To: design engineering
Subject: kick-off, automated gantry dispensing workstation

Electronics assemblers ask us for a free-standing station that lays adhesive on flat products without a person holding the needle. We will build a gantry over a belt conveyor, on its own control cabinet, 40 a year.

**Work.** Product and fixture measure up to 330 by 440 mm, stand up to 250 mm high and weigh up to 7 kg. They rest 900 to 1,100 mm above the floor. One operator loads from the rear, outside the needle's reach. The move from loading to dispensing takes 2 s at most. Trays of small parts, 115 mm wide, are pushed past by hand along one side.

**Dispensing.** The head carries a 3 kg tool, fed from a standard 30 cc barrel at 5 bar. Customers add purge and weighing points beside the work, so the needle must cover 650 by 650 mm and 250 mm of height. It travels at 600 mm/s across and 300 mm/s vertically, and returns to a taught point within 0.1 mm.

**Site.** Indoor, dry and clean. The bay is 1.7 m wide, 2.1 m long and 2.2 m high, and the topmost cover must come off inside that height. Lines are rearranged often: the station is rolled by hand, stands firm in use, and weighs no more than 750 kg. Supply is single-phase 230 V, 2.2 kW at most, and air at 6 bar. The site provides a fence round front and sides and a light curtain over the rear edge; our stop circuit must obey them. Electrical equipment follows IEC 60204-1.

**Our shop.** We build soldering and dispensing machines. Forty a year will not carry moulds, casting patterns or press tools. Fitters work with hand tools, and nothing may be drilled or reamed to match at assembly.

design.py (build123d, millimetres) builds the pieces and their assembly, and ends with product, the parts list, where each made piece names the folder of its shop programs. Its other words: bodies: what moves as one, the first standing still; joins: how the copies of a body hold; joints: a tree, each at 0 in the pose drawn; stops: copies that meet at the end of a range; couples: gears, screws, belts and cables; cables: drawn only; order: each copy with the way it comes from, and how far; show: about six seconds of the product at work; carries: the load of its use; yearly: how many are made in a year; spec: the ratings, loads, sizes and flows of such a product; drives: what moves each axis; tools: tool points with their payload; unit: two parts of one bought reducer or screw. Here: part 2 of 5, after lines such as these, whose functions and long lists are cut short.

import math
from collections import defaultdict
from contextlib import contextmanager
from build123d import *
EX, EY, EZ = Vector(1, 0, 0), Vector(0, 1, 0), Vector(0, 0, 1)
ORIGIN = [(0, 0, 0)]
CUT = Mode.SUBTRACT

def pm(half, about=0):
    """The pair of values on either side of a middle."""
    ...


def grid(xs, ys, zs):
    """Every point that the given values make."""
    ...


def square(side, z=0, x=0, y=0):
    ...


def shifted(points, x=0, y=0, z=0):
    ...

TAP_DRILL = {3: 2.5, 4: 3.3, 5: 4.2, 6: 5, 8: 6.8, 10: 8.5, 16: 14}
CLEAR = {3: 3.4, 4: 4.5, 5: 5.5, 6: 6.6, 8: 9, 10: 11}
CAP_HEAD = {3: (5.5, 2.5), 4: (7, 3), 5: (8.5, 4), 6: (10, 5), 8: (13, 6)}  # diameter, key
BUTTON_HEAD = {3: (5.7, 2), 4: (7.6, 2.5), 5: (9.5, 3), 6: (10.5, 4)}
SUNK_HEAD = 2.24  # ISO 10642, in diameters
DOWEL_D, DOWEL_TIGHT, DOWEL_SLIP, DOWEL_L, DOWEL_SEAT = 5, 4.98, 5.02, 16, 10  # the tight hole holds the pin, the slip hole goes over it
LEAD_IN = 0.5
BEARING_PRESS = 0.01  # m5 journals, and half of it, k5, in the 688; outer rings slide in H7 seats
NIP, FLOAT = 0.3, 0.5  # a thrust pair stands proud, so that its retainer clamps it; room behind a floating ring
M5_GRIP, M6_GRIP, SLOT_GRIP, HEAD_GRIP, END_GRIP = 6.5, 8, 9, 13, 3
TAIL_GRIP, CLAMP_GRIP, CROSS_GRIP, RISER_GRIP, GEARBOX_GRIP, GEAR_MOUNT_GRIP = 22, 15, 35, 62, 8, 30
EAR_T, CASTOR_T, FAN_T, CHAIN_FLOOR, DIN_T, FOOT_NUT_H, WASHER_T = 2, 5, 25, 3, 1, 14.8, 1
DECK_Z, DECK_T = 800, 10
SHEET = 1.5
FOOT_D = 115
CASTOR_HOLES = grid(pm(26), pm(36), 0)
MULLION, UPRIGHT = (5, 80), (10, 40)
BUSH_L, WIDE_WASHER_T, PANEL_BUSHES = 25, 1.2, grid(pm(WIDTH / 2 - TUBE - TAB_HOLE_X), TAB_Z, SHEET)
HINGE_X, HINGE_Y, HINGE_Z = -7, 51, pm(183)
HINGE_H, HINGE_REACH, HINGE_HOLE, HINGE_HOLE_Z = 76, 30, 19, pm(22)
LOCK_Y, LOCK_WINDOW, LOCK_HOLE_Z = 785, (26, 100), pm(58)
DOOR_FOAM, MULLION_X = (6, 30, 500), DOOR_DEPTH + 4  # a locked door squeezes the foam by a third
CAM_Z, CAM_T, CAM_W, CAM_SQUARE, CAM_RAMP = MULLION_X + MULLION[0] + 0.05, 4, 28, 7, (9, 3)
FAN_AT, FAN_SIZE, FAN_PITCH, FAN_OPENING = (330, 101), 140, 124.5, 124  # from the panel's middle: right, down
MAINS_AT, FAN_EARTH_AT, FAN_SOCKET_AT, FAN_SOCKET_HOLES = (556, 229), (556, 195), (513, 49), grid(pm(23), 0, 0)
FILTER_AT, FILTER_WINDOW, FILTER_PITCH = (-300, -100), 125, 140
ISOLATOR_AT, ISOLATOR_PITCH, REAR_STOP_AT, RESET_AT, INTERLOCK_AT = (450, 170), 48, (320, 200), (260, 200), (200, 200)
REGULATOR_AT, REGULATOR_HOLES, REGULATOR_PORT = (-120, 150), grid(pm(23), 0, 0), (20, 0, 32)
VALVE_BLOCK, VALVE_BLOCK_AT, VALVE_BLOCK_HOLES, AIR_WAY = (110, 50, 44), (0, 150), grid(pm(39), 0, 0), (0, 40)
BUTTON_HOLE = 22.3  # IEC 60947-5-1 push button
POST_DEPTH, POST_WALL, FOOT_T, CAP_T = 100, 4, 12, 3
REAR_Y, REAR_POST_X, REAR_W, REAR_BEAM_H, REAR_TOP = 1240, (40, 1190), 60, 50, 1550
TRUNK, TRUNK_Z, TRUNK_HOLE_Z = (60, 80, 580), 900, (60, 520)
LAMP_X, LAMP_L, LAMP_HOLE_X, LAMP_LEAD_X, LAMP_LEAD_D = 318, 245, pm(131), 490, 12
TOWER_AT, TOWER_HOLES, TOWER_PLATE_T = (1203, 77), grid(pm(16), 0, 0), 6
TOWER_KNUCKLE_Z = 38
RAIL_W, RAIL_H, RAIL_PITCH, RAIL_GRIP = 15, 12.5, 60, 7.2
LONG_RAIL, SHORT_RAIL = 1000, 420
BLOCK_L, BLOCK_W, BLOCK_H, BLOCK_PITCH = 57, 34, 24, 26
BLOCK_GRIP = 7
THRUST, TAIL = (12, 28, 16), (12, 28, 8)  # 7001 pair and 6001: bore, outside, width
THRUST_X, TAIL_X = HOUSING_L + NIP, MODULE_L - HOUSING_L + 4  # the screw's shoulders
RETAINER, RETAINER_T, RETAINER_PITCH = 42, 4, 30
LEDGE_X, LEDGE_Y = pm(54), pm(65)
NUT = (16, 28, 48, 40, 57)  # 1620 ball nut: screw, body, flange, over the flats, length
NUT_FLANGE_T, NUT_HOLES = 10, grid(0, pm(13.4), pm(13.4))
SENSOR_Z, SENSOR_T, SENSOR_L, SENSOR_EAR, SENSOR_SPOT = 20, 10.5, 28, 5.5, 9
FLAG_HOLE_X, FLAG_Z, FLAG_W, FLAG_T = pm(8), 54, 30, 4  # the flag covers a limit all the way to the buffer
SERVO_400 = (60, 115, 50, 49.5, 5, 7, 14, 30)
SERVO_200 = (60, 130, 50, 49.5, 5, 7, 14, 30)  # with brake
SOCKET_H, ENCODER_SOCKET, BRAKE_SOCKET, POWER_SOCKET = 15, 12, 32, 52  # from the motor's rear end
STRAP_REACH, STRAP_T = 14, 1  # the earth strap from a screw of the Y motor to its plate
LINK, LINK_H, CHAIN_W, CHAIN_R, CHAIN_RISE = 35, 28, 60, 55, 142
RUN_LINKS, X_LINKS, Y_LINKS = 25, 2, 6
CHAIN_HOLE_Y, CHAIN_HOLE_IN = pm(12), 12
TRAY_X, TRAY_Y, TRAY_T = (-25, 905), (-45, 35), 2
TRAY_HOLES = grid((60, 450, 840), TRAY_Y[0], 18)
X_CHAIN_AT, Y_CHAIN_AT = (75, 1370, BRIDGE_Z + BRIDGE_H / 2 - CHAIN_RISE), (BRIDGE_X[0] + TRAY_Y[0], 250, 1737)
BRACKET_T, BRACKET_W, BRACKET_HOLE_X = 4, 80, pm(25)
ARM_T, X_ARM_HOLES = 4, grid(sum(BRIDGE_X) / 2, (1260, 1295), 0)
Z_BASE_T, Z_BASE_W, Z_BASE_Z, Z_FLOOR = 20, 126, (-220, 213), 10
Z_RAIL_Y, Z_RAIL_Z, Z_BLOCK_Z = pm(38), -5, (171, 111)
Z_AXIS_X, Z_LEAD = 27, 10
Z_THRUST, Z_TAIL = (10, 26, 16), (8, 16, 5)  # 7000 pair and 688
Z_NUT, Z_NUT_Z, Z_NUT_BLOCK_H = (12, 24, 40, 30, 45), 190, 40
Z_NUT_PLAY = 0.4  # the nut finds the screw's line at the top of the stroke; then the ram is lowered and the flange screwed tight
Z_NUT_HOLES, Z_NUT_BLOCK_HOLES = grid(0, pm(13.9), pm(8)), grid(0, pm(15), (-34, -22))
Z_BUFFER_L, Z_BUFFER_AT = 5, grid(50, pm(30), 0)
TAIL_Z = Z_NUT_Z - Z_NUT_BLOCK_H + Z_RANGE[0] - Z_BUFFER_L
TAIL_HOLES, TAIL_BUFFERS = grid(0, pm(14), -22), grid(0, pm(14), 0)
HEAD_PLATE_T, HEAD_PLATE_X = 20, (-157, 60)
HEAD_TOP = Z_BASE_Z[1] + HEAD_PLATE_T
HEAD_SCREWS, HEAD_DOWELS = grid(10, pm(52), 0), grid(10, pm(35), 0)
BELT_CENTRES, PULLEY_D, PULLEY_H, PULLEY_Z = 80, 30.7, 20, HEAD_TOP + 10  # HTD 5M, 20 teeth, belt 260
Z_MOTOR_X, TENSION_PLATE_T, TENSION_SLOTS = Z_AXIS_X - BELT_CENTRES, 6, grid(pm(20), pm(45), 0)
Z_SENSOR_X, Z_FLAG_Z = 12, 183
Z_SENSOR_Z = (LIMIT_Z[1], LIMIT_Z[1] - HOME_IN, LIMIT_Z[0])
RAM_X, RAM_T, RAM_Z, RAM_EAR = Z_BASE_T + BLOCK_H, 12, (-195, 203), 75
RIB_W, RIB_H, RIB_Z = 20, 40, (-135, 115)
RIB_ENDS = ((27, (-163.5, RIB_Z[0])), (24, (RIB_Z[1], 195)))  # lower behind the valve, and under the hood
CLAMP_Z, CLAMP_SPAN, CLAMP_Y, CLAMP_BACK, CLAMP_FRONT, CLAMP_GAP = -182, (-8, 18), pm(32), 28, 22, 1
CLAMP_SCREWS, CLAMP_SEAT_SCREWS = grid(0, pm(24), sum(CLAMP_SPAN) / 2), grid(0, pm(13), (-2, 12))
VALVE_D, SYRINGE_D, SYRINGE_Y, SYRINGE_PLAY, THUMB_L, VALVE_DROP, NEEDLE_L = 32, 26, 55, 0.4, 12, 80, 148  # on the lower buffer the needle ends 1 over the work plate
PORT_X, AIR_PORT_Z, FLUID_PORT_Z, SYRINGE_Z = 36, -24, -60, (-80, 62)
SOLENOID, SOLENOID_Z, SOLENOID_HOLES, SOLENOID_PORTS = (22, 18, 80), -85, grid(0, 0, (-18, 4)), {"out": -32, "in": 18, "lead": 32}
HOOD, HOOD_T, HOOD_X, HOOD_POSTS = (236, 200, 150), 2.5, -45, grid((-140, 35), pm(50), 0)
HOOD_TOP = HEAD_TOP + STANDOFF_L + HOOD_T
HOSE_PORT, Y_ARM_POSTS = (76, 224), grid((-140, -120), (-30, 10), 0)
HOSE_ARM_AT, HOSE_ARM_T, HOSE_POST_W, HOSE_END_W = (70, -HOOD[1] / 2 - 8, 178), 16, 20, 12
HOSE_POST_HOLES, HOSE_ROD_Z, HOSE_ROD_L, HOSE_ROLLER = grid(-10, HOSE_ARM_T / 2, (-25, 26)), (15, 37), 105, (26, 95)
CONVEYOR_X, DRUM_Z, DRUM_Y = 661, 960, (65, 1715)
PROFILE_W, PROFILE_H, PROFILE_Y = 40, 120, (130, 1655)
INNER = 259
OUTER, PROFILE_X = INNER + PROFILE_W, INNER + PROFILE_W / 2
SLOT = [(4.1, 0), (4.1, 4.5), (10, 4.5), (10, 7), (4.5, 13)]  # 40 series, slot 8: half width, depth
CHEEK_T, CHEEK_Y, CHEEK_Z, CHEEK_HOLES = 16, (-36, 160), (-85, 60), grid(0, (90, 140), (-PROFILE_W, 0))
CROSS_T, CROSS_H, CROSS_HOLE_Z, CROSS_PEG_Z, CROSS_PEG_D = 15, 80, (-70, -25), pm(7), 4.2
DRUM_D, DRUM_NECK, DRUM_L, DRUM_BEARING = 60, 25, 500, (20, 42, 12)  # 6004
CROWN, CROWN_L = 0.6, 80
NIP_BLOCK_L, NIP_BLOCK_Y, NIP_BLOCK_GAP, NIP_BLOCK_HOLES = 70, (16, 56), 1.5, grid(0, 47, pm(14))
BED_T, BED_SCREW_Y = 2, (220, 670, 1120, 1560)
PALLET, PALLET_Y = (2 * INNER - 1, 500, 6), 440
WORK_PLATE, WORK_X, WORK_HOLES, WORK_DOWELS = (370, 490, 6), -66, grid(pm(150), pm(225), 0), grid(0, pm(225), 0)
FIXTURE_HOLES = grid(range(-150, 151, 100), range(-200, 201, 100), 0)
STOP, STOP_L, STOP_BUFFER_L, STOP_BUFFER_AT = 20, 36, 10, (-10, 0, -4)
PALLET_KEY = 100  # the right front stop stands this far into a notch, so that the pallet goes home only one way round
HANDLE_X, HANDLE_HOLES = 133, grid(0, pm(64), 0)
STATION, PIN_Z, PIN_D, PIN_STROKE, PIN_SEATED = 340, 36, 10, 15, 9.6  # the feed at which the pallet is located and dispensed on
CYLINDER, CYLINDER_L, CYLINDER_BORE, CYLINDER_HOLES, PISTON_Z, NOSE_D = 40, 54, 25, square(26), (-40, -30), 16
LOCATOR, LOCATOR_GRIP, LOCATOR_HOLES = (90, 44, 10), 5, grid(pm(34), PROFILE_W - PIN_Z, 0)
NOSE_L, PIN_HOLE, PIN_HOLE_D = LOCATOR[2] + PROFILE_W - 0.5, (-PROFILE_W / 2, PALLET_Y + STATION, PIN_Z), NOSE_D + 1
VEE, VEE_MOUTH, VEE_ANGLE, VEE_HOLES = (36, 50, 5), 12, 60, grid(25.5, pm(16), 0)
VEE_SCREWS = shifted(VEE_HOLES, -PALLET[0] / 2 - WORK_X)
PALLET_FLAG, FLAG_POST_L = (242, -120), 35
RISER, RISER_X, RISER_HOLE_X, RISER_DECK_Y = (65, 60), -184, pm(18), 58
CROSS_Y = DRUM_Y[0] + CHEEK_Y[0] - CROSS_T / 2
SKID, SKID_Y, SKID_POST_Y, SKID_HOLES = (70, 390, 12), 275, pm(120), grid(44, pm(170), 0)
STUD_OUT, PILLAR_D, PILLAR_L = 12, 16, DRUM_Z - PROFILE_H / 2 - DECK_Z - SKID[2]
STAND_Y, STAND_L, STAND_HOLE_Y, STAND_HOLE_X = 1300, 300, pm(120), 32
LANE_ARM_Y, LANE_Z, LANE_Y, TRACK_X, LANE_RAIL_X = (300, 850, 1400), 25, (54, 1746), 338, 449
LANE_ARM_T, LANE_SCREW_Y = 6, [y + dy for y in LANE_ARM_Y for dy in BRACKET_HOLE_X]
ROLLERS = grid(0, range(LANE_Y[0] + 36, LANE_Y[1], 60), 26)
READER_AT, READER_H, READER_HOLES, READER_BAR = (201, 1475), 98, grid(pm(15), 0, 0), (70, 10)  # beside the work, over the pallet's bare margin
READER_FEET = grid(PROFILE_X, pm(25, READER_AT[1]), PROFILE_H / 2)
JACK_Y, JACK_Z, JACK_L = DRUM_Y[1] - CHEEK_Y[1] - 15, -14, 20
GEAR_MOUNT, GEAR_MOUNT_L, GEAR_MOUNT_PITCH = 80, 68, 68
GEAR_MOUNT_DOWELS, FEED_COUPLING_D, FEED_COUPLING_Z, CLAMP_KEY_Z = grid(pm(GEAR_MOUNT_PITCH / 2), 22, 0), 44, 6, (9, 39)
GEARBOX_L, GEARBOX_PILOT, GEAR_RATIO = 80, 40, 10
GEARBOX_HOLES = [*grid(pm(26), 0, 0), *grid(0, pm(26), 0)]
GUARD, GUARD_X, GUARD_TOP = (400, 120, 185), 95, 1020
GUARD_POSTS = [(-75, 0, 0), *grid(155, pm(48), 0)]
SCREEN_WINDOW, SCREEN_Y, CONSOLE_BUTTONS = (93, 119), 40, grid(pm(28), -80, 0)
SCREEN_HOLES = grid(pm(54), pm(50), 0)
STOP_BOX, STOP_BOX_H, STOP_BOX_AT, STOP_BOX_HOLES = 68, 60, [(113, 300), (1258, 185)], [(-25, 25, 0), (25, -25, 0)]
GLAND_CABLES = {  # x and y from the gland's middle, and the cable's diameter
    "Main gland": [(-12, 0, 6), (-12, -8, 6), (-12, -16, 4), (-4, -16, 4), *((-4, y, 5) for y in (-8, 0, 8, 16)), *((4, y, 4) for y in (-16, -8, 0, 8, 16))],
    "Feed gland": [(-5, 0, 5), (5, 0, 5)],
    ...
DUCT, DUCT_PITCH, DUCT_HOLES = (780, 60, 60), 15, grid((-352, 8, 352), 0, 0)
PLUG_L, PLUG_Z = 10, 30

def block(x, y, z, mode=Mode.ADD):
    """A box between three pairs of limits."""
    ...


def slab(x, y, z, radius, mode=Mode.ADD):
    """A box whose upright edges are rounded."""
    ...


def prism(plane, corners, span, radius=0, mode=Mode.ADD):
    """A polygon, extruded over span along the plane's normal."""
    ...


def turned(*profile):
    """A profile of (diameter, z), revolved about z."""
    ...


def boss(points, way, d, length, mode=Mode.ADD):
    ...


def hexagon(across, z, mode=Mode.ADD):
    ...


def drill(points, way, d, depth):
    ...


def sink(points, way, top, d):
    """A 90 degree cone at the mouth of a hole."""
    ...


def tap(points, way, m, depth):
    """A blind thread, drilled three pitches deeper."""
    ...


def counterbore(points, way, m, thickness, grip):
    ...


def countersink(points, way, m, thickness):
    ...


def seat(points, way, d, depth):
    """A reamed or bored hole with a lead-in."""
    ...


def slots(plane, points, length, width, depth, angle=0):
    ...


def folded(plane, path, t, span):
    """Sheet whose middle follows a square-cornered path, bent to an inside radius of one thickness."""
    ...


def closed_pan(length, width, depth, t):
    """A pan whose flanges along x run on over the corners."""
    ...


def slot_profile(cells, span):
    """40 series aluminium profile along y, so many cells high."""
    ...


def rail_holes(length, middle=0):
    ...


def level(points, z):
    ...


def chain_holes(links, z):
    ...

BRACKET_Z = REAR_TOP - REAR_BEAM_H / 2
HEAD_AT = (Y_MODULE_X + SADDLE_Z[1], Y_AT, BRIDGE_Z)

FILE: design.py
def make_tray_bracket():
    t, out, up = BRACKET_T, X_CHAIN_AT[1] + TRAY_Y[0] - REAR_Y - POST_DEPTH / 2, X_CHAIN_AT[2] + TRAY_HOLES[0][2] - BRACKET_Z
    with BuildPart() as bracket:
        folded(Plane.YZ, [(t / 2, -15), (t / 2, 24), (out - t / 2, 24), (out - t / 2, up + 10)], t, pm(BRACKET_W / 2))
        drill(grid(BRACKET_HOLE_X, 0, 0), EY, CLEAR[4], t)
        drill([(0, out, up)], -EY, 4, t)
    return bracket.part


def make_x_chain_arm():
    with BuildPart() as arm:
        prism(Plane.XY, [(18, -123), (62, -123), (62, -45), (70, -30), (70, 24), (40, 24), (18, -45)], (0, ARM_T), 3)
        drill(shifted(X_ARM_HOLES, -X_CHAIN_AT[0], -X_CHAIN_AT[1]), EZ, CLEAR[5], ARM_T)
        drill(chain_holes(X_LINKS, 0), EZ, CLEAR[4], ARM_T)
    return arm.part


def make_y_chain_arm():
    with BuildPart() as arm:
        prism(Plane.XY, [(186, 24), (186, -24), (240, -65), (322, -65), (322, -25), (260, -25), (215, 24)], (0, ARM_T), 3)
        drill([(HEAD_AT[1] + y - Y_CHAIN_AT[1], Y_CHAIN_AT[0] - HEAD_AT[0] - x) for x, y, _ in Y_ARM_POSTS], EZ, CLEAR[4], ARM_T)
        drill(chain_holes(Y_LINKS, 0), EZ, CLEAR[4], ARM_T)
    return arm.part


# Head


def make_z_base():
    with BuildPart() as base:
        block((0, Z_BASE_T), pm(Z_BASE_W / 2), Z_BASE_Z)
        block((Z_FLOOR, Z_BASE_T), pm(24), Z_BASE_Z, CUT)
        tap(grid(Z_BASE_T, Z_RAIL_Y, rail_holes(SHORT_RAIL, Z_RAIL_Z)), -EX, 4, 11)
        counterbore(grid(Z_BASE_T, LEDGE_X, LEDGE_Y), -EX, 6, Z_BASE_T, HEAD_GRIP)
        seat(grid(0, 0, LEDGE_Y), EX, DOWEL_SLIP, Z_FLOOR)
        drill(shifted(TAIL_HOLES, z=TAIL_Z), EX, 4, Z_FLOOR)
        tap(level(HEAD_SCREWS, Z_BASE_Z[1]), -EZ, 6, 15)
        seat(level(HEAD_DOWELS, Z_BASE_Z[1]), -EZ, DOWEL_TIGHT, DOWEL_SEAT)
        tap(grid(Z_SENSOR_X, -Z_BASE_W / 2, Z_SENSOR_Z), EY, 3, 7)
    return base.part


def make_head_plate():
    t = HEAD_PLATE_T
    with BuildPart() as plate:
        slab(HEAD_PLATE_X, pm(Z_BASE_W / 2), (0, t), 4)
        slab((Z_MOTOR_X - 52, Z_MOTOR_X + 36), pm(34), (0, t), 8.5, CUT)  # the motor hangs through
        seat([(Z_AXIS_X, 0, t)], -EZ, Z_THRUST[1], Z_THRUST[2] - NIP)
        drill([(Z_AXIS_X, 0, t)], -EZ, 22, t)
        tap(square(RETAINER_PITCH, t, Z_AXIS_X) + level(HOOD_POSTS, t), -EZ, 4, 10)
        tap(shifted(TENSION_SLOTS, Z_MOTOR_X, 0, t), -EZ, 5, 12)
        counterbore(level(HEAD_SCREWS, t), -EZ, 6, t, HEAD_GRIP)
        seat(level(HEAD_DOWELS, t), -EZ, DOWEL_SLIP, t)
        sink(HEAD_DOWELS, EZ, DOWEL_SLIP + 2 * LEAD_IN, DOWEL_SLIP)
        tap(Z_BUFFER_AT + Y_ARM_POSTS, EZ, 4, 10)
    return plate.part


def make_tension_plate():
    _, _, pilot, bolts, m, *_ = SERVO_200
    with BuildPart() as plate:
        slab(pm(35), pm(55), (0, TENSION_PLATE_T), 4)
        seat(ORIGIN, EZ, pilot, TENSION_PLATE_T)  # the servo flange's pilot
        drill(square(bolts), EZ, m, TENSION_PLATE_T)
        slots(Plane.XY, TENSION_SLOTS, 12, CLEAR[5], TENSION_PLATE_T)
    return plate.part


def make_z_nut_block():
    front = RAM_X - Z_AXIS_X
    with BuildPart() as holder:
        block((-16, front), pm(20), (-Z_NUT_BLOCK_H, 0))
        seat(ORIGIN, -EZ, Z_NUT[1] + Z_NUT_PLAY, Z_NUT_BLOCK_H)
        tap([(z, y, 0) for _, y, z in Z_NUT_HOLES], -EZ, 4, 12)
        tap(shifted(Z_NUT_BLOCK_HOLES, front), -EX, 4, 10.5)
    return holder.part


def make_tail_block():
    back = Z_FLOOR - Z_AXIS_X
    with BuildPart() as tail:
        block((back, back + 30), pm(20), (-30, 0))
        seat(ORIGIN, -EZ, Z_TAIL[1], Z_TAIL[2] + 2 * FLOAT)
        drill(ORIGIN, -EZ, 13.5, 30)
        tap(TAIL_BUFFERS, -EZ, 4, 10)
        counterbore(shifted(TAIL_HOLES, back + 30), -EX, 4, 30, TAIL_GRIP)
    return tail.part


def make_ram():
    bottom, top = RAM_Z
    outline = [(-28, bottom), (28, bottom), (28, 55), (58, 80), (58, top), (-RAM_EAR, top), (-RAM_EAR, 160), (-58, 135), (-58, 80), (-28, 55)]
    with BuildPart() as ram:
        prism(Plane.YZ, outline, (0, RAM_T), 9)
        for height, span in ((RIB_H, RIB_Z), *RIB_ENDS):
            block((RAM_T, height), pm(RIB_W / 2), span)
        tap(shifted(SOLENOID_HOLES, RIB_H, 0, SOLENOID_Z), -EX, 4, 10)
        feet = [p for y in Z_RAIL_Y for z in Z_BLOCK_Z for p in grid(RAM_T, pm(BLOCK_PITCH / 2, y), pm(BLOCK_PITCH / 2, z))]
        counterbore(feet + shifted(Z_NUT_BLOCK_HOLES, RAM_T, 0, Z_NUT_Z), -EX, 4, RAM_T, BLOCK_GRIP)
        counterbore(shifted(CLAMP_SEAT_SCREWS, z=CLAMP_Z), EX, 5, RAM_T, M5_GRIP)
        tap([(RAM_T / 2, -RAM_EAR, Z_FLAG_Z + z) for z in FLAG_HOLE_X], EY, 3, 9)
    return ram.part


def make_tool_seat():
    split, (near, far) = -CLAMP_GAP / 2, pm(19, SYRINGE_Y)
    outline = [(-CLAMP_BACK, CLAMP_Y[0]), (split, CLAMP_Y[0]), (split, near), (CLAMP_FRONT, near), (CLAMP_FRONT, far), (-CLAMP_BACK, far)]
    with BuildPart() as clamp:
        prism(Plane.XY, outline, CLAMP_SPAN, 3.5)
        Hole(VALVE_D / 2)
        with Locations((0, SYRINGE_Y)):
            Hole((SYRINGE_D + SYRINGE_PLAY) / 2)  # 30 cc barrel
        drill([(CLAMP_FRONT, SYRINGE_Y, 0)], -EX, 5, 10)
        tap(shifted(CLAMP_SEAT_SCREWS, -CLAMP_BACK), EX, 5, 11)
        tap(shifted(CLAMP_SCREWS, split), -EX, 5, 12)
    return clamp.part


def make_tool_cap():
    with BuildPart() as cap:
        block((CLAMP_GAP / 2, CLAMP_FRONT), CLAMP_Y, CLAMP_SPAN)
        Hole(VALVE_D / 2)
        counterbore(shifted(CLAMP_SCREWS, CLAMP_FRONT), -EX, 5, CLAMP_FRONT, CLAMP_GRIP)
    return cap.part


def make_hood():
    """Drawn upside down: y points to the front, z down from the roof."""
    with BuildPart() as hood:
        closed_pan(*HOOD, HOOD_T)
        drill(shifted(HOOD_POSTS, -HOOD_X), EZ, CLEAR[4], HOOD_T)
        block((-HOOD[0] / 2, -52), (-15, HOOD[1] / 2), (96, HOOD[2]), CUT)  # cables, chain and its arm
        drill([(HOOD[0] / 2, -HOSE_PORT[0], HOOD_TOP - HOSE_PORT[1])], -EX, 18, HOOD_T)
        drill([(HOSE_ARM_AT[0] + x - HOOD_X, HOOD[1] / 2, HOOD_TOP - HOSE_ARM_AT[2] - z) for x, _, z in HOSE_POST_HOLES], -EY, CLEAR[4], HOOD_T)
    return hood.part


def make_hose_post():
    with BuildPart() as post:
        block((-HOSE_POST_W, 0), pm(HOSE_ARM_T / 2), (-38, 57))
        counterbore(grid(-HOSE_POST_W, 0, HOSE_ROD_Z), EX, 5, HOSE_POST_W, M5_GRIP)
        tap(HOSE_POST_HOLES, -EY, 4, 10)
    return post.part


def make_hose_end():
    with BuildPart() as end:
        block((0, HOSE_END_W), pm(HOSE_ARM_T / 2), (-10, 47))
        counterbore(grid(HOSE_END_W, 0, HOSE_ROD_Z), -EX, 5, HOSE_END_W, M5_GRIP)
        counterbore(ORIGIN, EX, 5, HOSE_END_W, M5_GRIP)
    return end.part


def pillar(d, length, m, depth, ends=2):
    """A round bar, chamfered, with a thread in one end or both."""
    with BuildPart() as bar:
        boss(ORIGIN, EZ, d, length)
        chamfer(bar.edges().filter_by(GeomType.CIRCLE), LEAD_IN)
        tap(ORIGIN, EZ, m, depth)
        if ends == 2:
            tap([(0, 0, length)], -EZ, m, depth)
    return bar.part


def make_hose_rod():
    return pillar(12, HOSE_ROD_L, 5, 12)


def make_hose_saddle():
    return pillar(*HOSE_ROLLER, 5, 16, ends=1)


# Conveyor


def make_conveyor_rail():
    with BuildPart() as rail:
        slot_profile(PROFILE_H // PROFILE_W, PROFILE_Y)
        drill([PIN_HOLE], EX, PIN_HOLE_D, PROFILE_W)
    return rail.part


def make_lane_rail():
    with BuildPart() as rail:
        slot_profile(1, LANE_Y)
    return rail.part


def cheek(out, nose=CHEEK_Y[0]):
    """Its inner face lies on x = 0; out is the side to which it is thick."""
    block((0, out * CHEEK_T), (nose, CHEEK_Y[1]), CHEEK_Z)
    seat(ORIGIN, out * EX, DRUM_BEARING[1], DRUM_BEARING[2] + FLOAT)
    drill(ORIGIN, out * EX, 34, DRUM_BEARING[2] + FLOAT + 1)
    counterbore(shifted(CHEEK_HOLES, out * CHEEK_T), -out * EX, 6, CHEEK_T, SLOT_GRIP)
    counterbore(shifted(NIP_BLOCK_HOLES, out * CHEEK_T), -out * EX, 5, CHEEK_T, SLOT_GRIP)


def plain_cheek(out):
    with BuildPart() as plate:
        cheek(out)
        tap(grid(out * CHEEK_T / 2, CHEEK_Y[0], CROSS_HOLE_Z), EY, 6, 14)
    return plate.part


def make_left_cheek():
    return plain_cheek(-1)


def make_right_cheek():
    return plain_cheek(1)


def make_drive_cheek():
    with BuildPart() as plate:
        cheek(1, -GEAR_MOUNT / 2)
        seat([(CHEEK_T, y, z) for y, z, _ in GEAR_MOUNT_DOWELS], -EX, DOWEL_TIGHT, DOWEL_SEAT)
        drill(ORIGIN, EX, 34, CHEEK_T)
        drill(grid(0, pm(GEAR_MOUNT_PITCH / 2), pm(GEAR_MOUNT_PITCH / 2)), EX, 5, CHEEK_T)
    return plate.part


def make_nip_block():
    """It fills the belt's loop at an edge, where a finger could be drawn in at the drum."""
    with BuildPart() as guard:
        block((-NIP_BLOCK_L, 0), NIP_BLOCK_Y, pm(DRUM_D / 2 - NIP_BLOCK_GAP))
        drill(ORIGIN, -EX, DRUM_D + 2 * NIP_BLOCK_GAP, NIP_BLOCK_L)
        tap(NIP_BLOCK_HOLES, -EX, 5, 14)
    return guard.part


def make_cross_plate():
    top = CHEEK_Z[0] + CROSS_H
    with BuildPart() as plate:
        block(pm(OUTER + CHEEK_T), pm(CROSS_T / 2), (CHEEK_Z[0], top))
        counterbore(grid(pm(OUTER + CHEEK_T / 2), -CROSS_T / 2, CROSS_HOLE_Z), EY, 6, CROSS_T, M6_GRIP)
        counterbore(shifted(grid(RISER_HOLE_X, 0, top), RISER_X), -EZ, 6, CROSS_H, CROSS_GRIP)
        for side in pm(1):
            drill(shifted(grid(side * (OUTER + CHEEK_T), 0, CROSS_PEG_Z), z=top - CROSS_H / 2), -side * EX, CROSS_PEG_D, 10)
    return plate.part


def make_riser():
    height = DRUM_Z + CHEEK_Z[0] - DECK_Z
    with BuildPart() as riser:
        slab(pm(RISER[0] / 2), (-CROSS_T / 2, RISER[1] - CROSS_T / 2), (0, height), 3)
        tap(grid(RISER_HOLE_X, 0, height), -EZ, 6, 13)
        counterbore(grid(RISER_HOLE_X, RISER_DECK_Y - CROSS_Y, height), -EZ, 8, height, RISER_GRIP)
    return riser.part


def drum(*end):
    """Crowned so that the belt runs true, with a neck and the journal of a 6004 at each end."""
    journal, tip, rim = DRUM_BEARING[0] + BEARING_PRESS, OUTER + DRUM_BEARING[2], DRUM_D - CROWN
    half = [(DRUM_D, DRUM_L / 2 - CROWN_L), (rim, DRUM_L / 2 - 1), (rim - 2, DRUM_L / 2), (DRUM_NECK, DRUM_L / 2), (DRUM_NECK, OUTER), (journal, OUTER), (journal, tip - LEAD_IN), (journal - 2 * LEAD_IN, tip)]
    with BuildPart() as roller:
        turned((0, -tip), *((d, -z) for d, z in half[::-1]), *half, *((d, tip + z) for d, z in end))
    return roller.part


def make_idler_drum():
    return drum((0, 0))


def make_drive_drum():
    return drum((14, 0), (14, 27.5), (13, 28), (0, 28))


def make_slider_bed():
    a, b = pm(INNER - BED_T / 2)
    top = (DRUM_D - BED_T) / 2
    with BuildPart() as bed:
        folded(Plane.XZ, [(a, -15), (a, top), (b, top), (b, -15)], BED_T, (-PROFILE_Y[1], -PROFILE_Y[0]))
        drill(grid(-INNER, BED_SCREW_Y, 0), EX, CLEAR[6], 2 * INNER)
    return bed.part


def make_jack_block():
    with BuildPart() as jack:
        block((0, CHEEK_T), pm(JACK_L / 2), (-22, 10))
        counterbore([(CHEEK_T, 0, 0)], -EX, 6, CHEEK_T, SLOT_GRIP)
        drill([(CHEEK_T / 2, -JACK_L / 2, JACK_Z)], EY, 6, JACK_L)
    return jack.part


def make_gearbox_mount():
    with BuildPart() as mount:
        slab(pm(GEAR_MOUNT / 2), pm(GEAR_MOUNT / 2), (0, GEAR_MOUNT_L), 3)
        seat([(0, 0, GEAR_MOUNT_L)], -EZ, GEARBOX_PILOT, GEARBOX_GRIP)
        drill(ORIGIN, EZ, 64, GEAR_MOUNT_L - GEARBOX_GRIP)
        drill(GEARBOX_HOLES, EZ, CLEAR[5], GEAR_MOUNT_L)
        counterbore(square(GEAR_MOUNT_PITCH, GEAR_MOUNT_L), -EZ, 5, GEAR_MOUNT_L, GEAR_MOUNT_GRIP)
        seat(GEAR_MOUNT_DOWELS, EZ, DOWEL_SLIP, DOWEL_SEAT)
        drill(shifted(grid(FEED_COUPLING_D / 2 - 5, GEAR_MOUNT / 2, CLAMP_KEY_Z), z=FEED_COUPLING_Z), -EY, 7, 16)  # for the key of the coupling's clamps
    return mount.part


def make_skid():
    with BuildPart() as skid:
        block((-14, SKID[0] - 14), pm(SKID[1] / 2), (0, SKID[2]))
        countersink(grid(0, SKID_POST_Y, 0), EZ, 6, SKID[2])
        drill(SKID_HOLES, EZ, CLEAR[8], SKID[2])
    return skid.part


def make_pillar():
    return pillar(PILLAR_D, PILLAR_L, 6, 15)


def make_guard_post():
    return pillar(PILLAR_D, GUARD_TOP - SHEET - DECK_Z, 6, 15)


def make_stand():
    t, slot = BRACKET_T, DRUM_Z - PROFILE_W - DECK_Z
    with BuildPart() as stand:
        folded(Plane.XZ, [(t / 2, slot + 15), (t / 2, t / 2), (STAND_HOLE_X + 16, t / 2)], t, pm(STAND_L / 2))
        drill(grid(0, STAND_HOLE_Y, slot), EX, CLEAR[6], t)
        drill(grid(STAND_HOLE_X, STAND_HOLE_Y, 0), EZ, CLEAR[8], t)
    return stand.part


def make_lane_arm():
    t = LANE_ARM_T
    with BuildPart() as arm:
        folded(Plane.XZ, [(t / 2, -23), (t / 2, LANE_Z - t / 2), (LANE_RAIL_X - OUTER + 18, LANE_Z - t / 2)], t, pm(BRACKET_W / 2))
        drill(grid(0, BRACKET_HOLE_X, 0), EX, CLEAR[6], t)
        drill(grid((TRACK_X - OUTER, LANE_RAIL_X - OUTER), 0, LANE_Z), -EZ, CLEAR[6], t)
    return arm.part


def make_reader_bar():
    w, t = READER_BAR
    with BuildPart() as bar:
        block((READER_AT[0] - 26, PROFILE_X + 12), pm(w / 2, READER_AT[1]), (0, t))
        drill(level(READER_FEET, 0), EZ, CLEAR[6], t)
        drill(shifted(READER_HOLES, *READER_AT), EZ, CLEAR[4], t)
    return bar.part


def make_locator_plate():
    length, w, t = LOCATOR
    with BuildPart() as plate:
        slab(pm(length / 2), pm(w / 2), (0, t), 3)
        seat(ORIGIN, EZ, NOSE_D, t)
        counterbore(level(CYLINDER_HOLES, t), -EZ, 4, t, LOCATOR_GRIP)
        drill(LOCATOR_HOLES, EZ, CLEAR[6], t)
    return plate.part


def make_locating_vee():
    """The pin's cone centres it along the belt, and pushes the pallet against the right rail."""
    depth, w, t = VEE
    apex = VEE_MOUTH / 2 / math.tan(math.radians(VEE_ANGLE / 2))
    with BuildPart() as vee:
        slab((0, depth), pm(w / 2), (-t, 0), 3)
        prism(Plane.XY, [(0, -VEE_MOUTH / 2), (apex, 0), (0, VEE_MOUTH / 2)], (-t, 0), mode=CUT)
        slots(Plane.XY, ORIGIN, 26, 5, -t)  # room for the pin's tip
        drill(VEE_HOLES, -EZ, 4, t)
    return vee.part


def make_pallet():
    a, b, t = PALLET[0] / 2, PALLET[1] / 2, PALLET[2]
    key = a - STOP - 2.5
    with BuildPart() as pallet:
        prism(Plane.XY, [(-a, -b), (key, -b), (key, PALLET_KEY - b), (a, PALLET_KEY - b), (a, b), (-a, b)], (0, t), 4)
        slab(pm(VEE[0] + 1, -a), pm(VEE[1] / 2 + 1), (0, t), 3, CUT)
        drill(shifted(WORK_HOLES, WORK_X), EZ, 4, t)
        seat(shifted(WORK_DOWELS, WORK_X, 0, t), -EZ, DOWEL_TIGHT, t)
        countersink(shifted(HANDLE_HOLES, HANDLE_X), EZ, 5, t)
        drill(shifted(grid(0, FLAG_HOLE_X, 0), *PALLET_FLAG), EZ, 3, t)
    return pallet.part


def make_work_plate():
    """The work's fixture goes over the two dowels and is screwed to the tapped grid."""
    w, length, t = WORK_PLATE
    with BuildPart() as plate:
        slab(pm(w / 2), pm(length / 2), (0, t), 5)
        countersink(level(WORK_HOLES + VEE_SCREWS, t), -EZ, 4, t)
        drill(WORK_DOWELS, EZ, DOWEL_D + 0.3, t)
        drill(FIXTURE_HOLES, EZ, 5, t)
    return plate.part


def make_pallet_stop():
    with BuildPart() as stop:
        block((-STOP, 0), pm(STOP_L / 2), (-9, 10))
        counterbore([(-STOP, 0, 0)], EX, 6, STOP, SLOT_GRIP)
        for side in pm(1):
            tap(shifted([STOP_BUFFER_AT], y=side * STOP_L / 2), -side * EY, 4, 9)
    return stop.part


def make_drive_guard():
    """Front, roof and left end in one sheet; the origin is the middle of the roof."""
    (length, depth, height), t = GUARD, SHEET
    front, back, relief = (t - depth) / 2, depth / 2 - t, 2 * t + 0.5
    with BuildPart() as guard:
        folded(Plane.YZ, [(front, -height), (front, -t / 2), (back, -t / 2)], t, (relief - length / 2, length / 2))
        folded(Plane.XY, [(length / 2, front), ((t - length) / 2, front), ((t - length) / 2, back)], t, (-height, -relief))
        drill(GUARD_POSTS, -EZ, CLEAR[6], t)
        slots(Plane.YZ.offset(-length / 2), [(y, -105) for y in range(-24, 25, 12)], 110, 7, t, 90)  # vents
    return guard.part


def make_guard_back():
    with BuildPart() as back:
        slab(pm(GUARD[0] / 2), (-GUARD[2], 0), (0, SHEET), 3)
    return back.part


# Standard parts


def shank(m, top, length):
    turned((0, top), (m, top), (m, 0.12 * m - length), (0.76 * m, -length), (0, -length))


def make_cap_screw(m, length):
    head, key = CAP_HEAD[m]
    with BuildPart() as screw:
        turned((0, 0), (head, 0), (head, 0.9 * m), (0.9 * head, m), (0, m))
        shank(m, 0, length)
        hexagon(key, (0.45 * m, m), CUT)
    return screw.part


def make_button_screw(m, length):
    head, key = BUTTON_HEAD[m]
    with BuildPart() as screw:
        boss(ORIGIN, EZ, head, 0.55 * m)
        fillet(screw.edges().sort_by(Axis.Z)[-1], 0.47 * m)
        shank(m, 0, length)
        hexagon(key, (0.2 * m, m), CUT)
    return screw.part

def make_sunk_screw(m, length):
    depth = (SUNK_HEAD - 1) * m / 2
    with BuildPart() as screw:
        turned((0, 0), (SUNK_HEAD * m, 0), (m, -depth), (0, -depth))
        shank(m, -depth, length)
        hexagon(0.6 * m, (-0.44 * m, 0), CUT)
    return screw.part


def make_set_screw(m, length):
    with BuildPart() as screw:
        shank(m, 0, length)
        hexagon(m / 2, (-m, 0), CUT)
    return screw.part


def make_stud(m, length):
    with BuildPart() as stud:
        shank(m, 0, length)
    return stud.part


def make_thumb_screw():
    with BuildPart() as screw:
        boss(ORIGIN, EZ, 16, 6)
        shank(5, 0, THUMB_L)
    return screw.part


def make_clinch_stud():
    with BuildPart() as stud:
        turned((0, 0), (4, 0), (4, 9.5), (3, 10), (0, 10))
    return stud.part


def make_nut(m, across, height):
    with BuildPart() as nut:
        hexagon(across, (0, height))
        drill(ORIGIN, EZ, m, height)
    return nut.part


def make_ring(bore, outside, width):
    with BuildPart() as ring:
        turned((bore, 0), (outside, 0), (outside, width), (bore, width))
    return ring.part


def make_inner_ring(bore, outside, width):
    return make_ring(bore, bore + 0.32 * (outside - bore), width)


def make_outer_ring(bore, outside, width):
    return make_ring(bore + 0.32 * (outside - bore) + 0.1, outside, width)


def make_dowel(relieved=False):
    """A diamond pin's upper half is relieved along x, which points to the round pin of its pair."""
    with BuildPart() as pin:
        boss(ORIGIN, EZ, DOWEL_D, DOWEL_L)
        chamfer(pin.edges().filter_by(GeomType.CIRCLE), LEAD_IN)
        for side in pm(1) if relieved else ():
            prism(Plane.XY, [(0, -4), (2 * side, 0), (0, 4), (6 * side, 0)], (DOWEL_L / 2, DOWEL_L), mode=CUT)
    return pin.part


def make_slot_nut(m):
    """z = 0 is the face of the profile."""
    lip = SLOT[1][1]
    with BuildPart() as nut:
        prism(Plane.YZ, [(-3.9, -2), (-3.9, -lip), (-8, -lip), (-8, -7.5), (-5.5, -10.5), (5.5, -10.5), (8, -7.5), (8, -lip), (3.9, -lip), (3.9, -2)], pm(10))
        drill(ORIGIN, -EZ, m, 11)
    return nut.part


def make_standoff(m, length):
    with BuildPart() as post:
        hexagon(2 * m - 1, (0, length))
        shank(m, 0, 2 * m)
        drill([(0, 0, length)], -EZ, m, 2.5 * m)
    return post.part


def make_weld_bush():
    with BuildPart() as bush:
        boss(ORIGIN, EZ, 16, BUSH_L)
        drill([(0, 0, BUSH_L)], -EZ, 5, 10)
    return bush.part


def make_buffer(d, length, m):
    with BuildPart() as buffer:
        turned((0, 0), (d, 0), (d, length - 1), (d - 2, length), (0, length))
        shank(m, 0, 2 * m)
    return buffer.part


def make_grommet(hole, wall):
    with BuildPart() as grommet:
        turned((hole - 5, 2), (hole + 6, 2), (hole + 6, 0), (hole, 0), (hole, -wall - 2), (hole - 5, -wall - 2))
    return grommet.part


def make_gland(name, hole, wall):
    """A push-in ring closed by a membrane, which grips each cable."""
    with BuildPart() as gland:
        turned((0, -3), (hole - 5, -3), (hole - 5, 2), (hole + 6, 2), (hole + 6, 0), (hole, 0), (hole, -wall - 2), (hole - 5, -wall - 2), (hole - 5, -5), (0, -5))
        for x, y, d in GLAND_CABLES[name]:
            drill([(x, y, -5)], EZ, d + 0.1, 2)
    return gland.part


def make_earth_strap():
    """It steps down from the motor's flange to the plate; the origin lies under the upper eye."""
    t, low = STRAP_T, -SERVO_400[5]
    with BuildPart() as strap:
        folded(Plane.YZ, [(-4, t / 2), (8, t / 2), (8, low + t / 2), (STRAP_REACH + 4, low + t / 2)], t, pm(4))
        drill(ORIGIN, EZ, CLEAR[5], t)
        drill([(0, STRAP_REACH, low)], EZ, CLEAR[4], t)
    return strap.part


# Bought drive parts


def rail_section(play):
    w, h = RAIL_W / 2 + play, RAIL_H + play
    side = [(w, 0), (w, 5.5 + play), (w - 2, 7.5), (w, 9.5 - play), (w, h)]
    return side + [(-y, z) for y, z in side[::-1]]


def make_guide_rail(length):
    with BuildPart() as rail:
        prism(Plane.YZ, rail_section(0), pm(length / 2))
        drill(grid(rail_holes(length), 0, 0), EZ, CLEAR[4], RAIL_H)
        drill(grid(rail_holes(length), 0, RAIL_GRIP), EZ, 7.5, RAIL_H)
    return rail.part


def make_guide_block():
    with BuildPart() as carriage:
        block(pm(20), pm(BLOCK_W / 2), (4.5, BLOCK_H))
        block(pm(BLOCK_L / 2), pm(BLOCK_W / 2 - 0.5), (4.5, BLOCK_H - 1))  # end caps and wipers
        prism(Plane.YZ, rail_section(0.04), pm(BLOCK_L / 2), mode=CUT)
        drill(square(BLOCK_PITCH, BLOCK_H), -EZ, 4, 6.5)
    return carriage.part


def make_shaft(start, *steps):
    """Steps of (diameter, up to z) along z."""
    with BuildPart() as shaft:
        for d, end in steps:
            boss([(0, 0, start)], EZ, d, end - start)
            start = end
        ends = shaft.edges().filter_by(GeomType.CIRCLE).sort_by(Axis.Z)
        chamfer([ends[0], ends[-1]], LEAD_IN)
    return shaft.part


def make_ball_screw():
    return make_shaft(30, (10, 68), (THRUST[0], THRUST_X), (NUT[0], TAIL_X), (TAIL[0] + BEARING_PRESS, TAIL_X + TAIL[2] + 1))


def make_z_ball_screw():
    tail = (Z_TAIL[0] + BEARING_PRESS / 2, TAIL_Z), (Z_TAIL[0] + 2, TAIL_Z + 2)
    return make_shaft(TAIL_Z - Z_TAIL[2] - 1, *tail, (Z_NUT[0], HEAD_TOP + NIP - Z_THRUST[2]), (Z_THRUST[0], PULLEY_Z), (8, PULLEY_Z + PULLEY_H))


def make_ball_nut(sizes, holes, m):
    screw, body, flange, flats, length = sizes
    with BuildPart() as nut:
        boss(ORIGIN, -EX, flange, NUT_FLANGE_T)
        block((-NUT_FLANGE_T, 0), pm(flange), pm(flats / 2), Mode.INTERSECT)
        boss(ORIGIN, EX, body - 0.04, length - NUT_FLANGE_T)
        drill([(-NUT_FLANGE_T, 0, 0)], EX, screw + 0.1, length)
        drill(holes, -EX, CLEAR[m], NUT_FLANGE_T)
    return nut.part


def make_lock_nut(m, nose):
    with BuildPart() as nut:
        boss(ORIGIN, EZ, m + 4, nose)
        hexagon(m + 5, (nose, nose + 5))
        drill(ORIGIN, EZ, m, nose + 5)
    return nut.part


def make_coupling(d, first, second):
    """Two clamping hubs on a disc pack, 48 long."""
    with BuildPart() as coupling:
        turned((first, 0), (d, 0), (d, 20), (d - 6, 20), (d - 6, 28), (d, 28), (d, 48), (second, 48), (second, 25), (d - 12, 25), (d - 12, 23), (first, 23))
        drill(grid(d / 2 - 5, 4, CLAMP_KEY_Z), EY, 6, d / 2)
    return coupling.part


def make_servo(servo, sockets=(ENCODER_SOCKET, POWER_SOCKET)):
    size, length, pilot, bolts, m, flange, shaft, _ = servo
    with BuildPart() as motor:
        slab(pm(size / 2), pm(size / 2), (24 - length, 0), 4)
        slab(pm(size / 2 - 1), pm(size / 2 - 1), (-length, 24 - length), 4)  # encoder cap
        for x, y, _ in square(bolts + 6):
            slab(pm(m + 3.5, x), pm(m + 3.5, y), (-length, -flange), 4, CUT)
        boss(ORIGIN, EZ, pilot - 0.04, 3)
        drill(square(bolts), -EZ, CLEAR[m], flange)
        drill([(0, 0, 3)], -EZ, shaft + 0.1, length - 5)
        drill([(0, 0, -19.9)], -EZ, size / 2 + 1, length - 57.8)  # the stator's bore
        for z in sockets:
            block((size / 2 - 2, size / 2 + SOCKET_H), pm(10), pm(7, z - length))
    return motor.part


def make_rotor(servo):
    size, length, *_, shaft, reach = servo
    return make_shaft(8.1 - length, (shaft, 38 - length), (size / 2, -20), (shaft, reach))


def make_gearbox():
    """The output face lies on z = 0, the motor's at -GEARBOX_L."""
    size, _, pilot, bolts, m, *_ = SERVO_400
    with BuildPart() as case:
        boss(ORIGIN, -EZ, size, GEARBOX_L - 25)
        slab(pm(size / 2 + 1), pm(size / 2 + 1), (-GEARBOX_L, 25 - GEARBOX_L), 6)
        boss(ORIGIN, EZ, GEARBOX_PILOT - 0.04, 3)
        drill([(0, 0, 3)], -EZ, 14.1, GEARBOX_L)
        drill([(0, 0, -GEARBOX_L)], EZ, 26.1, 36)
        drill([(0, 0, -GEARBOX_L)], EZ, pilot, 4)
        drill(GEARBOX_HOLES, -EZ, 5, 10)
        drill(square(bolts, -GEARBOX_L), EZ, m, 12)
    return case.part


def make_gearbox_input():
    with BuildPart() as hub:
        boss([(0, 0, 5 - GEARBOX_L)], EZ, 26, 30.9)
        drill([(0, 0, 5 - GEARBOX_L)], EZ, SERVO_400[6], 27)
    return hub.part


def make_pulley(bore):
    with BuildPart() as pulley:
        turned((bore, 0), (36, 0), (36, 1), (PULLEY_D, 1), (PULLEY_D, 11), (36, 11), (36, 12), (28, 12), (28, PULLEY_H), (bore, PULLEY_H))
    return pulley.part


def make_belt(centres, d, t, width):
    """A closed band round two wheels that stand at the origin and along x."""
    with BuildPart() as belt:
        with BuildSketch():
            with Locations((centres / 2, 0)):
                SlotCenterToCenter(centres, d + 2 * t)
                SlotCenterToCenter(centres, d, mode=CUT)
        extrude(amount=width / 2, both=True)
    return belt.part


def link_plates(places, half):
    """A row of side plates on each side, with the holes for their pivots."""
    with BuildSketch(Plane.XZ) as plates:
        with Locations(*places):
            SlotOverall(LINK + 14, LINK_H)
        with Locations(*places):
            Circle(4, mode=CUT)
    for y in (half, 3 - half):
        extrude(Pos(0, y, 0) * plates.sketch, 3)


def make_chain_run():
    """The links that lie in the tray."""
    middles = [LINK * (k + 0.5) for k in range(RUN_LINKS)]
    with BuildPart() as run:
        link_plates([Location((x, LINK_H / 2)) for x in middles], CHAIN_W / 2)
        with Locations(*grid(middles, 0, CHAIN_FLOOR / 2)):
            Box(16, CHAIN_W - 2, CHAIN_FLOOR)
        block(pm(10, RUN_LINKS * LINK - CHAIN_HOLE_IN), pm(CHAIN_W / 2 - 3), (0, CHAIN_FLOOR))
        drill(chain_holes(RUN_LINKS, 0), EZ, CLEAR[4], CHAIN_FLOOR)
    return run.part


def make_chain_bend(links):
    top, half = CHAIN_RISE - LINK_H / 2, CHAIN_W / 2 - 3.3
    places = [Location((LINK * (k + 0.5), top)) for k in range(links)]
    places += [Location((0, top - CHAIN_R), turn) * Location((0, CHAIN_R - 1)) for turn in range(18, 180, 36)]
    with BuildPart() as bend:
        link_plates(places, half)
        with BuildSketch(Plane.XZ):
            with Locations(*places), Locations(*[(0, y) for y in pm(LINK_H / 2 - 1.5)]):
                Rectangle(20, 3)
        extrude(amount=half - 1, both=True)
        block(pm(10, links * LINK - CHAIN_HOLE_IN), pm(half - 3), (CHAIN_RISE - 6, CHAIN_RISE))
        drill(chain_holes(links, CHAIN_RISE), -EZ, 4, 6)
    return bend.part


def make_sensor():
    with BuildPart() as sensor:
        slab(pm(SENSOR_L / 2), pm(6), (0, SENSOR_T), 1)
        drill(ORIGIN, EZ, CLEAR[3], SENSOR_T)
        drill([(0, 0, SENSOR_EAR)], EZ, 6.5, SENSOR_T)
        drill([(SENSOR_SPOT, 0, SENSOR_T)], -EZ, 8, 0.2)  # sensing face
    return sensor.part


# Bought tool and fittings


def make_valve():
    with BuildPart() as valve:
        turned((0, 40), (18, 40), (18, 28), (10, 28), (10, 18), (VALVE_D, 18), (VALVE_D, CLAMP_SPAN[0]), (46, CLAMP_SPAN[0]), (46, -36), (36, -38), (36, -46), (46, -48), (46, -72), (20, -VALVE_DROP), (0, -VALVE_DROP))
        boss(grid(0, 0, (AIR_PORT_Z, FLUID_PORT_Z)), EX, 12, PORT_X)
        drill([(PORT_X, 0, AIR_PORT_Z)], -EX, 3, 20)
        drill([(PORT_X, 0, FLUID_PORT_Z)], -EX, 3, PORT_X)
        drill([(0, 0, -VALVE_DROP)], EZ, 4, VALVE_DROP + FLUID_PORT_Z + 3)
        drill([(0, 0, -VALVE_DROP)], EZ, 8, 10)
    return valve.part


def make_needle():
    with BuildPart() as needle:
        turned((0, 8), (8, 8), (8, 0), (16, 0), (16, -25), (10, -30), (10, -115), (6, -125), (1.65, -135), (1.65, -NEEDLE_L), (0, -NEEDLE_L))
        drill([(0, 0, 8)], -EZ, 1.2, NEEDLE_L + 8)
        drill([(0, 0, 8)], -EZ, 4, 110)
    return needle.part


def make_syringe():
    tip, top = SYRINGE_Z
    with BuildPart() as barrel:
        turned((3, top), (8, top), (8, 54), (32, 54), (32, 44), (SYRINGE_D, 44), (SYRINGE_D, -62), (9, -72), (9, tip), (3, tip), (3, -72), (22.6, -61), (22.6, 50), (3, 50))
    return barrel.part


def make_solenoid():
    t, w, length = SOLENOID
    with BuildPart() as valve:
        block((0, t), pm(w / 2), pm(length / 2))
        drill(SOLENOID_HOLES, EX, CLEAR[4], t)
        boss(grid(t, 0, SOLENOID_PORTS.values()), EX, 10, PLUG_L)  # two push-in fittings and a keyed plug
    return valve.part


def make_pin_cylinder():
    """Its face lies on z = 0; the nose guides the pin."""
    with BuildPart() as cylinder:
        slab(pm(CYLINDER / 2), pm(CYLINDER / 2), (-CYLINDER_L, 0), 4)
        boss(ORIGIN, EZ, NOSE_D - 0.02, NOSE_L)
        drill([(0, 0, PISTON_Z[0])], EZ, CYLINDER_BORE + 0.1, PISTON_Z[1] - PISTON_Z[0] + PIN_STROKE)
        drill([(0, 0, NOSE_L)], -EZ, PIN_D + 0.04, NOSE_L - PISTON_Z[0])
        drill(CYLINDER_HOLES, -EZ, 4, 10)
    return cylinder.part


def make_locating_pin():
    (back, front), tip = PISTON_Z, 2
    cone = (PIN_D - tip) / 2 / math.tan(math.radians(VEE_ANGLE / 2))
    with BuildPart() as pin:
        turned((0, back), (CYLINDER_BORE, back), (CYLINDER_BORE, front), (PIN_D, front), (PIN_D, NOSE_L - cone), (tip, NOSE_L), (0, NOSE_L))
    return pin.part


def make_pallet_handle():
    reach = HANDLE_HOLES[1][1]
    with BuildPart() as handle:
        prism(Plane.YZ, [(-reach - 6, -20), (reach + 6, -20), (reach + 6, 32), (-reach - 6, 32)], pm(5), 12)
        prism(Plane.YZ, [(6 - reach, -20), (reach - 6, -20), (reach - 6, 25), (6 - reach, 25)], pm(5), 6, CUT)
        split(bisect_by=Plane.XY)
        drill(HANDLE_HOLES, EZ, 5, 10)
    return handle.part


def make_levelling_foot():
    with BuildPart() as foot:
        turned((0, 10), (FOOT_D - 5, 10), (FOOT_D - 5, 16), (80, 34), (34, 48), (16, 50), (16, 160), (0, 160))
        hexagon(24, (48, 62))
    return foot.part


def make_foot_pad():
    with BuildPart() as pad:
        turned((0, 0), (FOOT_D, 0), (FOOT_D, 8), (FOOT_D - 4, 10), (0, 10))
    return pad.part


def make_castor():
    with BuildPart() as castor:
        slab(pm(36), pm(46), (-CASTOR_T, 0), 6)
        drill(CASTOR_HOLES, -EZ, CLEAR[8], CASTOR_T)
        boss([(0, 0, -CASTOR_T)], -EZ, 58, 14)
        for x in (-21, 17):
            prism(Plane.YZ, [(-20, -17), (10, -80), (32, -80), (20, -17)], (x, x + 4), 4)
        boss([(-23, 20, -68)], EX, 12, 46)
        boss([(-15, 20, -68)], EX, 75, 30)
    return castor.part


def hinge_leaf(side, knuckles):
    prism(Plane.YZ, [(side * y, z) for y, z in ((7.5, -HINGE_H / 2), (HINGE_REACH, -HINGE_H / 2), (HINGE_REACH, HINGE_H / 2), (7.5, HINGE_H / 2))], (1, -HINGE_X), 2)
    for low, high in knuckles:
        boss([(0, 0, low)], EZ, 13, high - low)
        block((1, 5), (0, side * 10), (low, high))
    countersink(grid(1, side * HINGE_HOLE, HINGE_HOLE_Z), EX, 5, 6)


def make_frame_leaf():
    with BuildPart() as leaf:
        hinge_leaf(-1, [(-HINGE_H / 2, -18), (18, HINGE_H / 2)])
        boss([(0, 0, -18)], EZ, 6, 36)
    return leaf.part


def make_door_leaf():
    with BuildPart() as leaf:
        hinge_leaf(1, [pm(17.9)])
        drill([(0, 0, -18)], EZ, 6.1, 36)
    return leaf.part


def make_door_foam():
    with BuildPart() as strip:
        block((-DOOR_FOAM[0], 0), pm(DOOR_FOAM[1] / 2), pm(DOOR_FOAM[2] / 2))
    return strip.part


def make_lock_case():
    with BuildPart() as case:
        slab(pm(19), pm(66), (-7, 0), 8)
        slab(pm(LOCK_WINDOW[0] / 2 - 0.3), pm(LOCK_WINDOW[1] / 2 - 0.3), (0, MULLION_X + MULLION[0]), 3)
        drill([(0, 0, -7)], EZ, 10.1, 40)
        drill(grid(0, LOCK_HOLE_Z, 0), -EZ, 4, 6)
    return case.part


def make_lock_handle():
    with BuildPart() as handle:
        slab(pm(11), pm(48), (-13, -7.05), 6)
        boss([(0, 0, -8)], EZ, 10, CAM_Z + 8)
        block(pm(CAM_SQUARE / 2), pm(CAM_SQUARE / 2), (CAM_Z, CAM_Z + CAM_T - 0.2))
        drill([(0, 0, CAM_Z + CAM_T)], -EZ, 5, 12)
    return handle.part


def make_lock_cam():
    with BuildPart() as cam:
        slab((-CAM_W / 2, 80), pm(CAM_W / 2), (0, CAM_T), CAM_W / 2 - 1)
        sole = cam.faces().sort_by(Axis.Z)[0]
        chamfer(sole.edges(), *CAM_RAMP, reference=sole)  # it rides up on the mullion and draws the door in
        block(pm(CAM_SQUARE / 2 + 0.05), pm(CAM_SQUARE / 2 + 0.05), (0, CAM_T), CUT)
    return cam.part


def make_fan():
    with BuildPart() as fan:
        slab(pm(FAN_SIZE / 2), pm(FAN_SIZE / 2), (0, FAN_T), 7)
        drill(ORIGIN, EZ, FAN_SIZE - 6, FAN_T)
        drill(square(FAN_PITCH), EZ, CLEAR[4], FAN_T)
        boss([(0, 0, 3)], EZ, 70, 22)
        with Locations((0, 0, 23.5)), PolarLocations(50, 4):
            Box(38, 5, 3)
        with Locations((0, 0, 12)), PolarLocations(47, 7):
            Box(32, 28, 1.5, rotation=(30, 0, 0))
    return fan.part


def make_fan_guard():
    with BuildPart() as guard:
        with BuildSketch():
            for d in (116, 96, 76, 66, 56):
                Circle(d / 2)
                Circle(d / 2 - 1.6, mode=CUT)
            Circle(23)
            for turn in pm(45):
                Rectangle(FAN_PITCH * math.sqrt(2), 1.6, rotation=turn)
            with Locations(*square(FAN_PITCH)):
                Circle(4.5)
                Circle(CLEAR[4] / 2, mode=CUT)
        extrude(amount=-EAR_T)
    return guard.part


def make_inlet_filter():
    with BuildPart() as grille:
        slab(pm(78), pm(78), (-8, 0), 5)
        slots(Plane.XY, [(0, y) for y in range(-55, 56, 10)], 120, 5, -8)
        drill(square(FILTER_PITCH), -EZ, 4, 6)
    return grille.part


def make_mains_socket():
    with BuildPart() as inlet:
        turned((0, 2), (18, 2), (18, -12), (24, -12), (24, -3), (30, -3), (30, 0), (22, 0), (22, 14), (0, 14))
        with Locations((0, 0, -3)), PolarLocations(5, 3):
            Cylinder(1.25, 10)
    return inlet.part


def make_interlock_socket():
    with BuildPart() as outlet:
        turned((0, 0), (12, 0), (12, -10), (15, -10), (15, 0), (16, 0), (16, 12), (0, 12))
        hexagon(19, (-3, 0))
    return outlet.part


def make_wire_saddle():
    with BuildPart() as saddle:
        slab(pm(12.5), pm(12.5), (0, EAR_T), 2)
        block(pm(3), pm(8), (0, 36))
        block(pm(3), pm(6), (EAR_T, 34), CUT)
    return saddle.part


def make_fan_socket():
    with BuildPart() as outlet:
        slab(pm(29), pm(6), (0, 8), 3)
        block(pm(14), pm(6), (8, 20))
        drill(FAN_SOCKET_HOLES, EZ, 4, 6)
    return outlet.part


def make_regulator():
    with BuildPart() as regulator:
        block(pm(30), pm(12), (0, 8))
        block(pm(20), pm(20), (8, 52))
        boss([(0, 20, 32)], EY, 36, 75)
        boss([(0, -20, 32)], -EY, 30, 45)
        boss([(0, 0, 52)], EZ, 38, 16)
        boss([(-20, 0, 32)], -EX, 12, 30)  # plug for the shop's air coupling
        drill(REGULATOR_HOLES, EZ, 4, 6)
    return regulator.part


def make_valve_block():
    w, h, depth = VALVE_BLOCK
    with BuildPart() as manifold:
        block(pm(w / 2), pm(h / 2), (0, depth))
        for x in (-38, -16):  # dump valve and pin valve
            block(pm(9, x), (-h / 2 - 60, -h / 2), pm(14, depth / 2))
        boss([(25, -h / 2, depth / 2)], -EY, 30, 45)  # barrel regulator
        boss([(25, 0, depth)], EZ, 38, 16)  # its gauge
        boss([(w / 2, 0, depth / 2)], EX, 14, 22)  # relief valve
        drill(VALVE_BLOCK_HOLES, EZ, 4, 6)
    return manifold.part


def make_isolator():
    with BuildPart() as switch:
        slab(pm(32), pm(32), (-8, 0), 4)
        boss([(0, 0, -8)], -EZ, 46, 8)
        slab(pm(6), pm(26), (-34, -16), 3)
        boss(ORIGIN, EZ, 41, 60)
        drill(square(ISOLATOR_PITCH), -EZ, 4, 6)
    return switch.part


def make_push_button(head, height):
    with BuildPart() as button:
        turned((0, -height), (head - 8, -height), (head, 3 - height), (head, 7 - height), (20, 8 - height), (20, -6), (29, -6), (29, 0), (22, 0), (22, 14), (20, 14), (20, 42), (0, 42))
    return button.part


def make_stop_box():
    with BuildPart() as box:
        slab(pm(STOP_BOX / 2), pm(STOP_BOX / 2), (0, STOP_BOX_H), 6)
        slab(pm(STOP_BOX / 2 - 3), pm(STOP_BOX / 2 - 3), (0, STOP_BOX_H - SHEET), 3, CUT)
        boss(STOP_BOX_HOLES, EZ, 14, STOP_BOX_H)
        counterbore(level(STOP_BOX_HOLES, STOP_BOX_H), -EZ, 4, STOP_BOX_H, END_GRIP)
        drill([(0, 0, STOP_BOX_H)], -EZ, BUTTON_HOLE, SHEET)
    return box.part


def make_touch_panel():
    with BuildPart() as panel:
        slab(pm(60), pm(66), (-8, 0), 4)
        block(pm(28), pm(48), (-8, -7), CUT)
        slab(pm(SCREEN_WINDOW[0] / 2 - 0.5), pm(SCREEN_WINDOW[1] / 2 - 0.5), (0, 30), 2)
        drill(SCREEN_HOLES, -EZ, 4, 6)
    return panel.part


def make_signal_tower():
    with BuildPart() as tower:
        slab(pm(26), pm(20), (0, 10), 5)
        boss([(0, -16, TOWER_KNUCKLE_Z)], EY, 62, 32)  # folding knuckle
        boss([(0, -20, TOWER_KNUCKLE_Z)], EY, 22, 40)
        lenses = [p for z in (186, 217, 248) for p in ((54, z), (54, z + 1), (58, z + 1), (58, z + 31))]
        turned((0, 60), (24, 60), (24, 94), (50, 100), (64, 116), (64, 186), *lenses, (50, 283), (0, 283))
        drill(TOWER_HOLES, EZ, 4, 8)
    return tower.part


def make_work_light():
    with BuildPart() as lamp:
        prism(Plane.YZ, [(0, -45), (32, -45), (32, 10), (0, 10)], pm(LAMP_L / 2), 2)
        block(pm(LAMP_L / 2 + 16), (0, EAR_T), pm(7))
        drill(grid(LAMP_HOLE_X, 0, 0), EY, CLEAR[4], EAR_T)
    return lamp.part


def make_trunking():
    w, depth, length = TRUNK
    with BuildPart() as duct:
        slab(pm(w / 2), (0, depth), (0, length), 2)
        block(pm(w / 2 - EAR_T), (EAR_T, depth - EAR_T), (0, length), CUT)
        drill(grid(0, 0, TRUNK_HOLE_Z), EY, CLEAR[4], EAR_T)
        drill(grid(0, depth, TRUNK_HOLE_Z), -EY, 12, EAR_T)
    return duct.part


def make_roller_track():
    with BuildPart() as track:
        block(pm(20), LANE_Y, (0, 31))
        block(pm(9), LANE_Y, (9, 31), CUT)
        drill(grid(0, LANE_ARM_Y, 0), EZ, 6, 9)
        boss(shifted(ROLLERS, -9), EX, 4, 18)
    return track.part


def make_reader():
    with BuildPart() as reader:
        slab(pm(24), pm(18), (-55, 0), 5)
        slab(pm(53), pm(22), (-READER_H, -55), 10)  # aerial
        drill(READER_HOLES, -EZ, 4, 8)
    return reader.part


def make_profile_cap():
    with BuildPart() as cap:
        slab(pm(PROFILE_W / 2), pm(PROFILE_W / 2), (0, 4), 2)
        boss(ORIGIN, -EZ, TAP_DRILL[8] + 0.04, 8)  # ribbed peg
    return cap.part


def make_cross_cap():
    with BuildPart() as cap:
        slab(pm(CROSS_T / 2), pm(CROSS_H / 2), (0, 4), 2)
        boss(grid(0, CROSS_PEG_Z, 0), -EZ, CROSS_PEG_D + 0.04, 8)  # ribbed pegs
    return cap.part


# Bought controls


def case(size, sides, base=0):
    """A unit's case, with a keyed plug at each pitch of the duct on its upper (1) or lower (-1) side."""
    w, h, depth = size
    reach = int((w / 2 - 3) // DUCT_PITCH)
    slab(pm(w / 2), pm(h / 2), (base, depth), 2)
    with Locations(*grid([DUCT_PITCH * k for k in range(-reach, reach + 1)], [side * (h + PLUG_L) / 2 for side in sides], PLUG_Z)):
        Box(6, PLUG_L, 22)
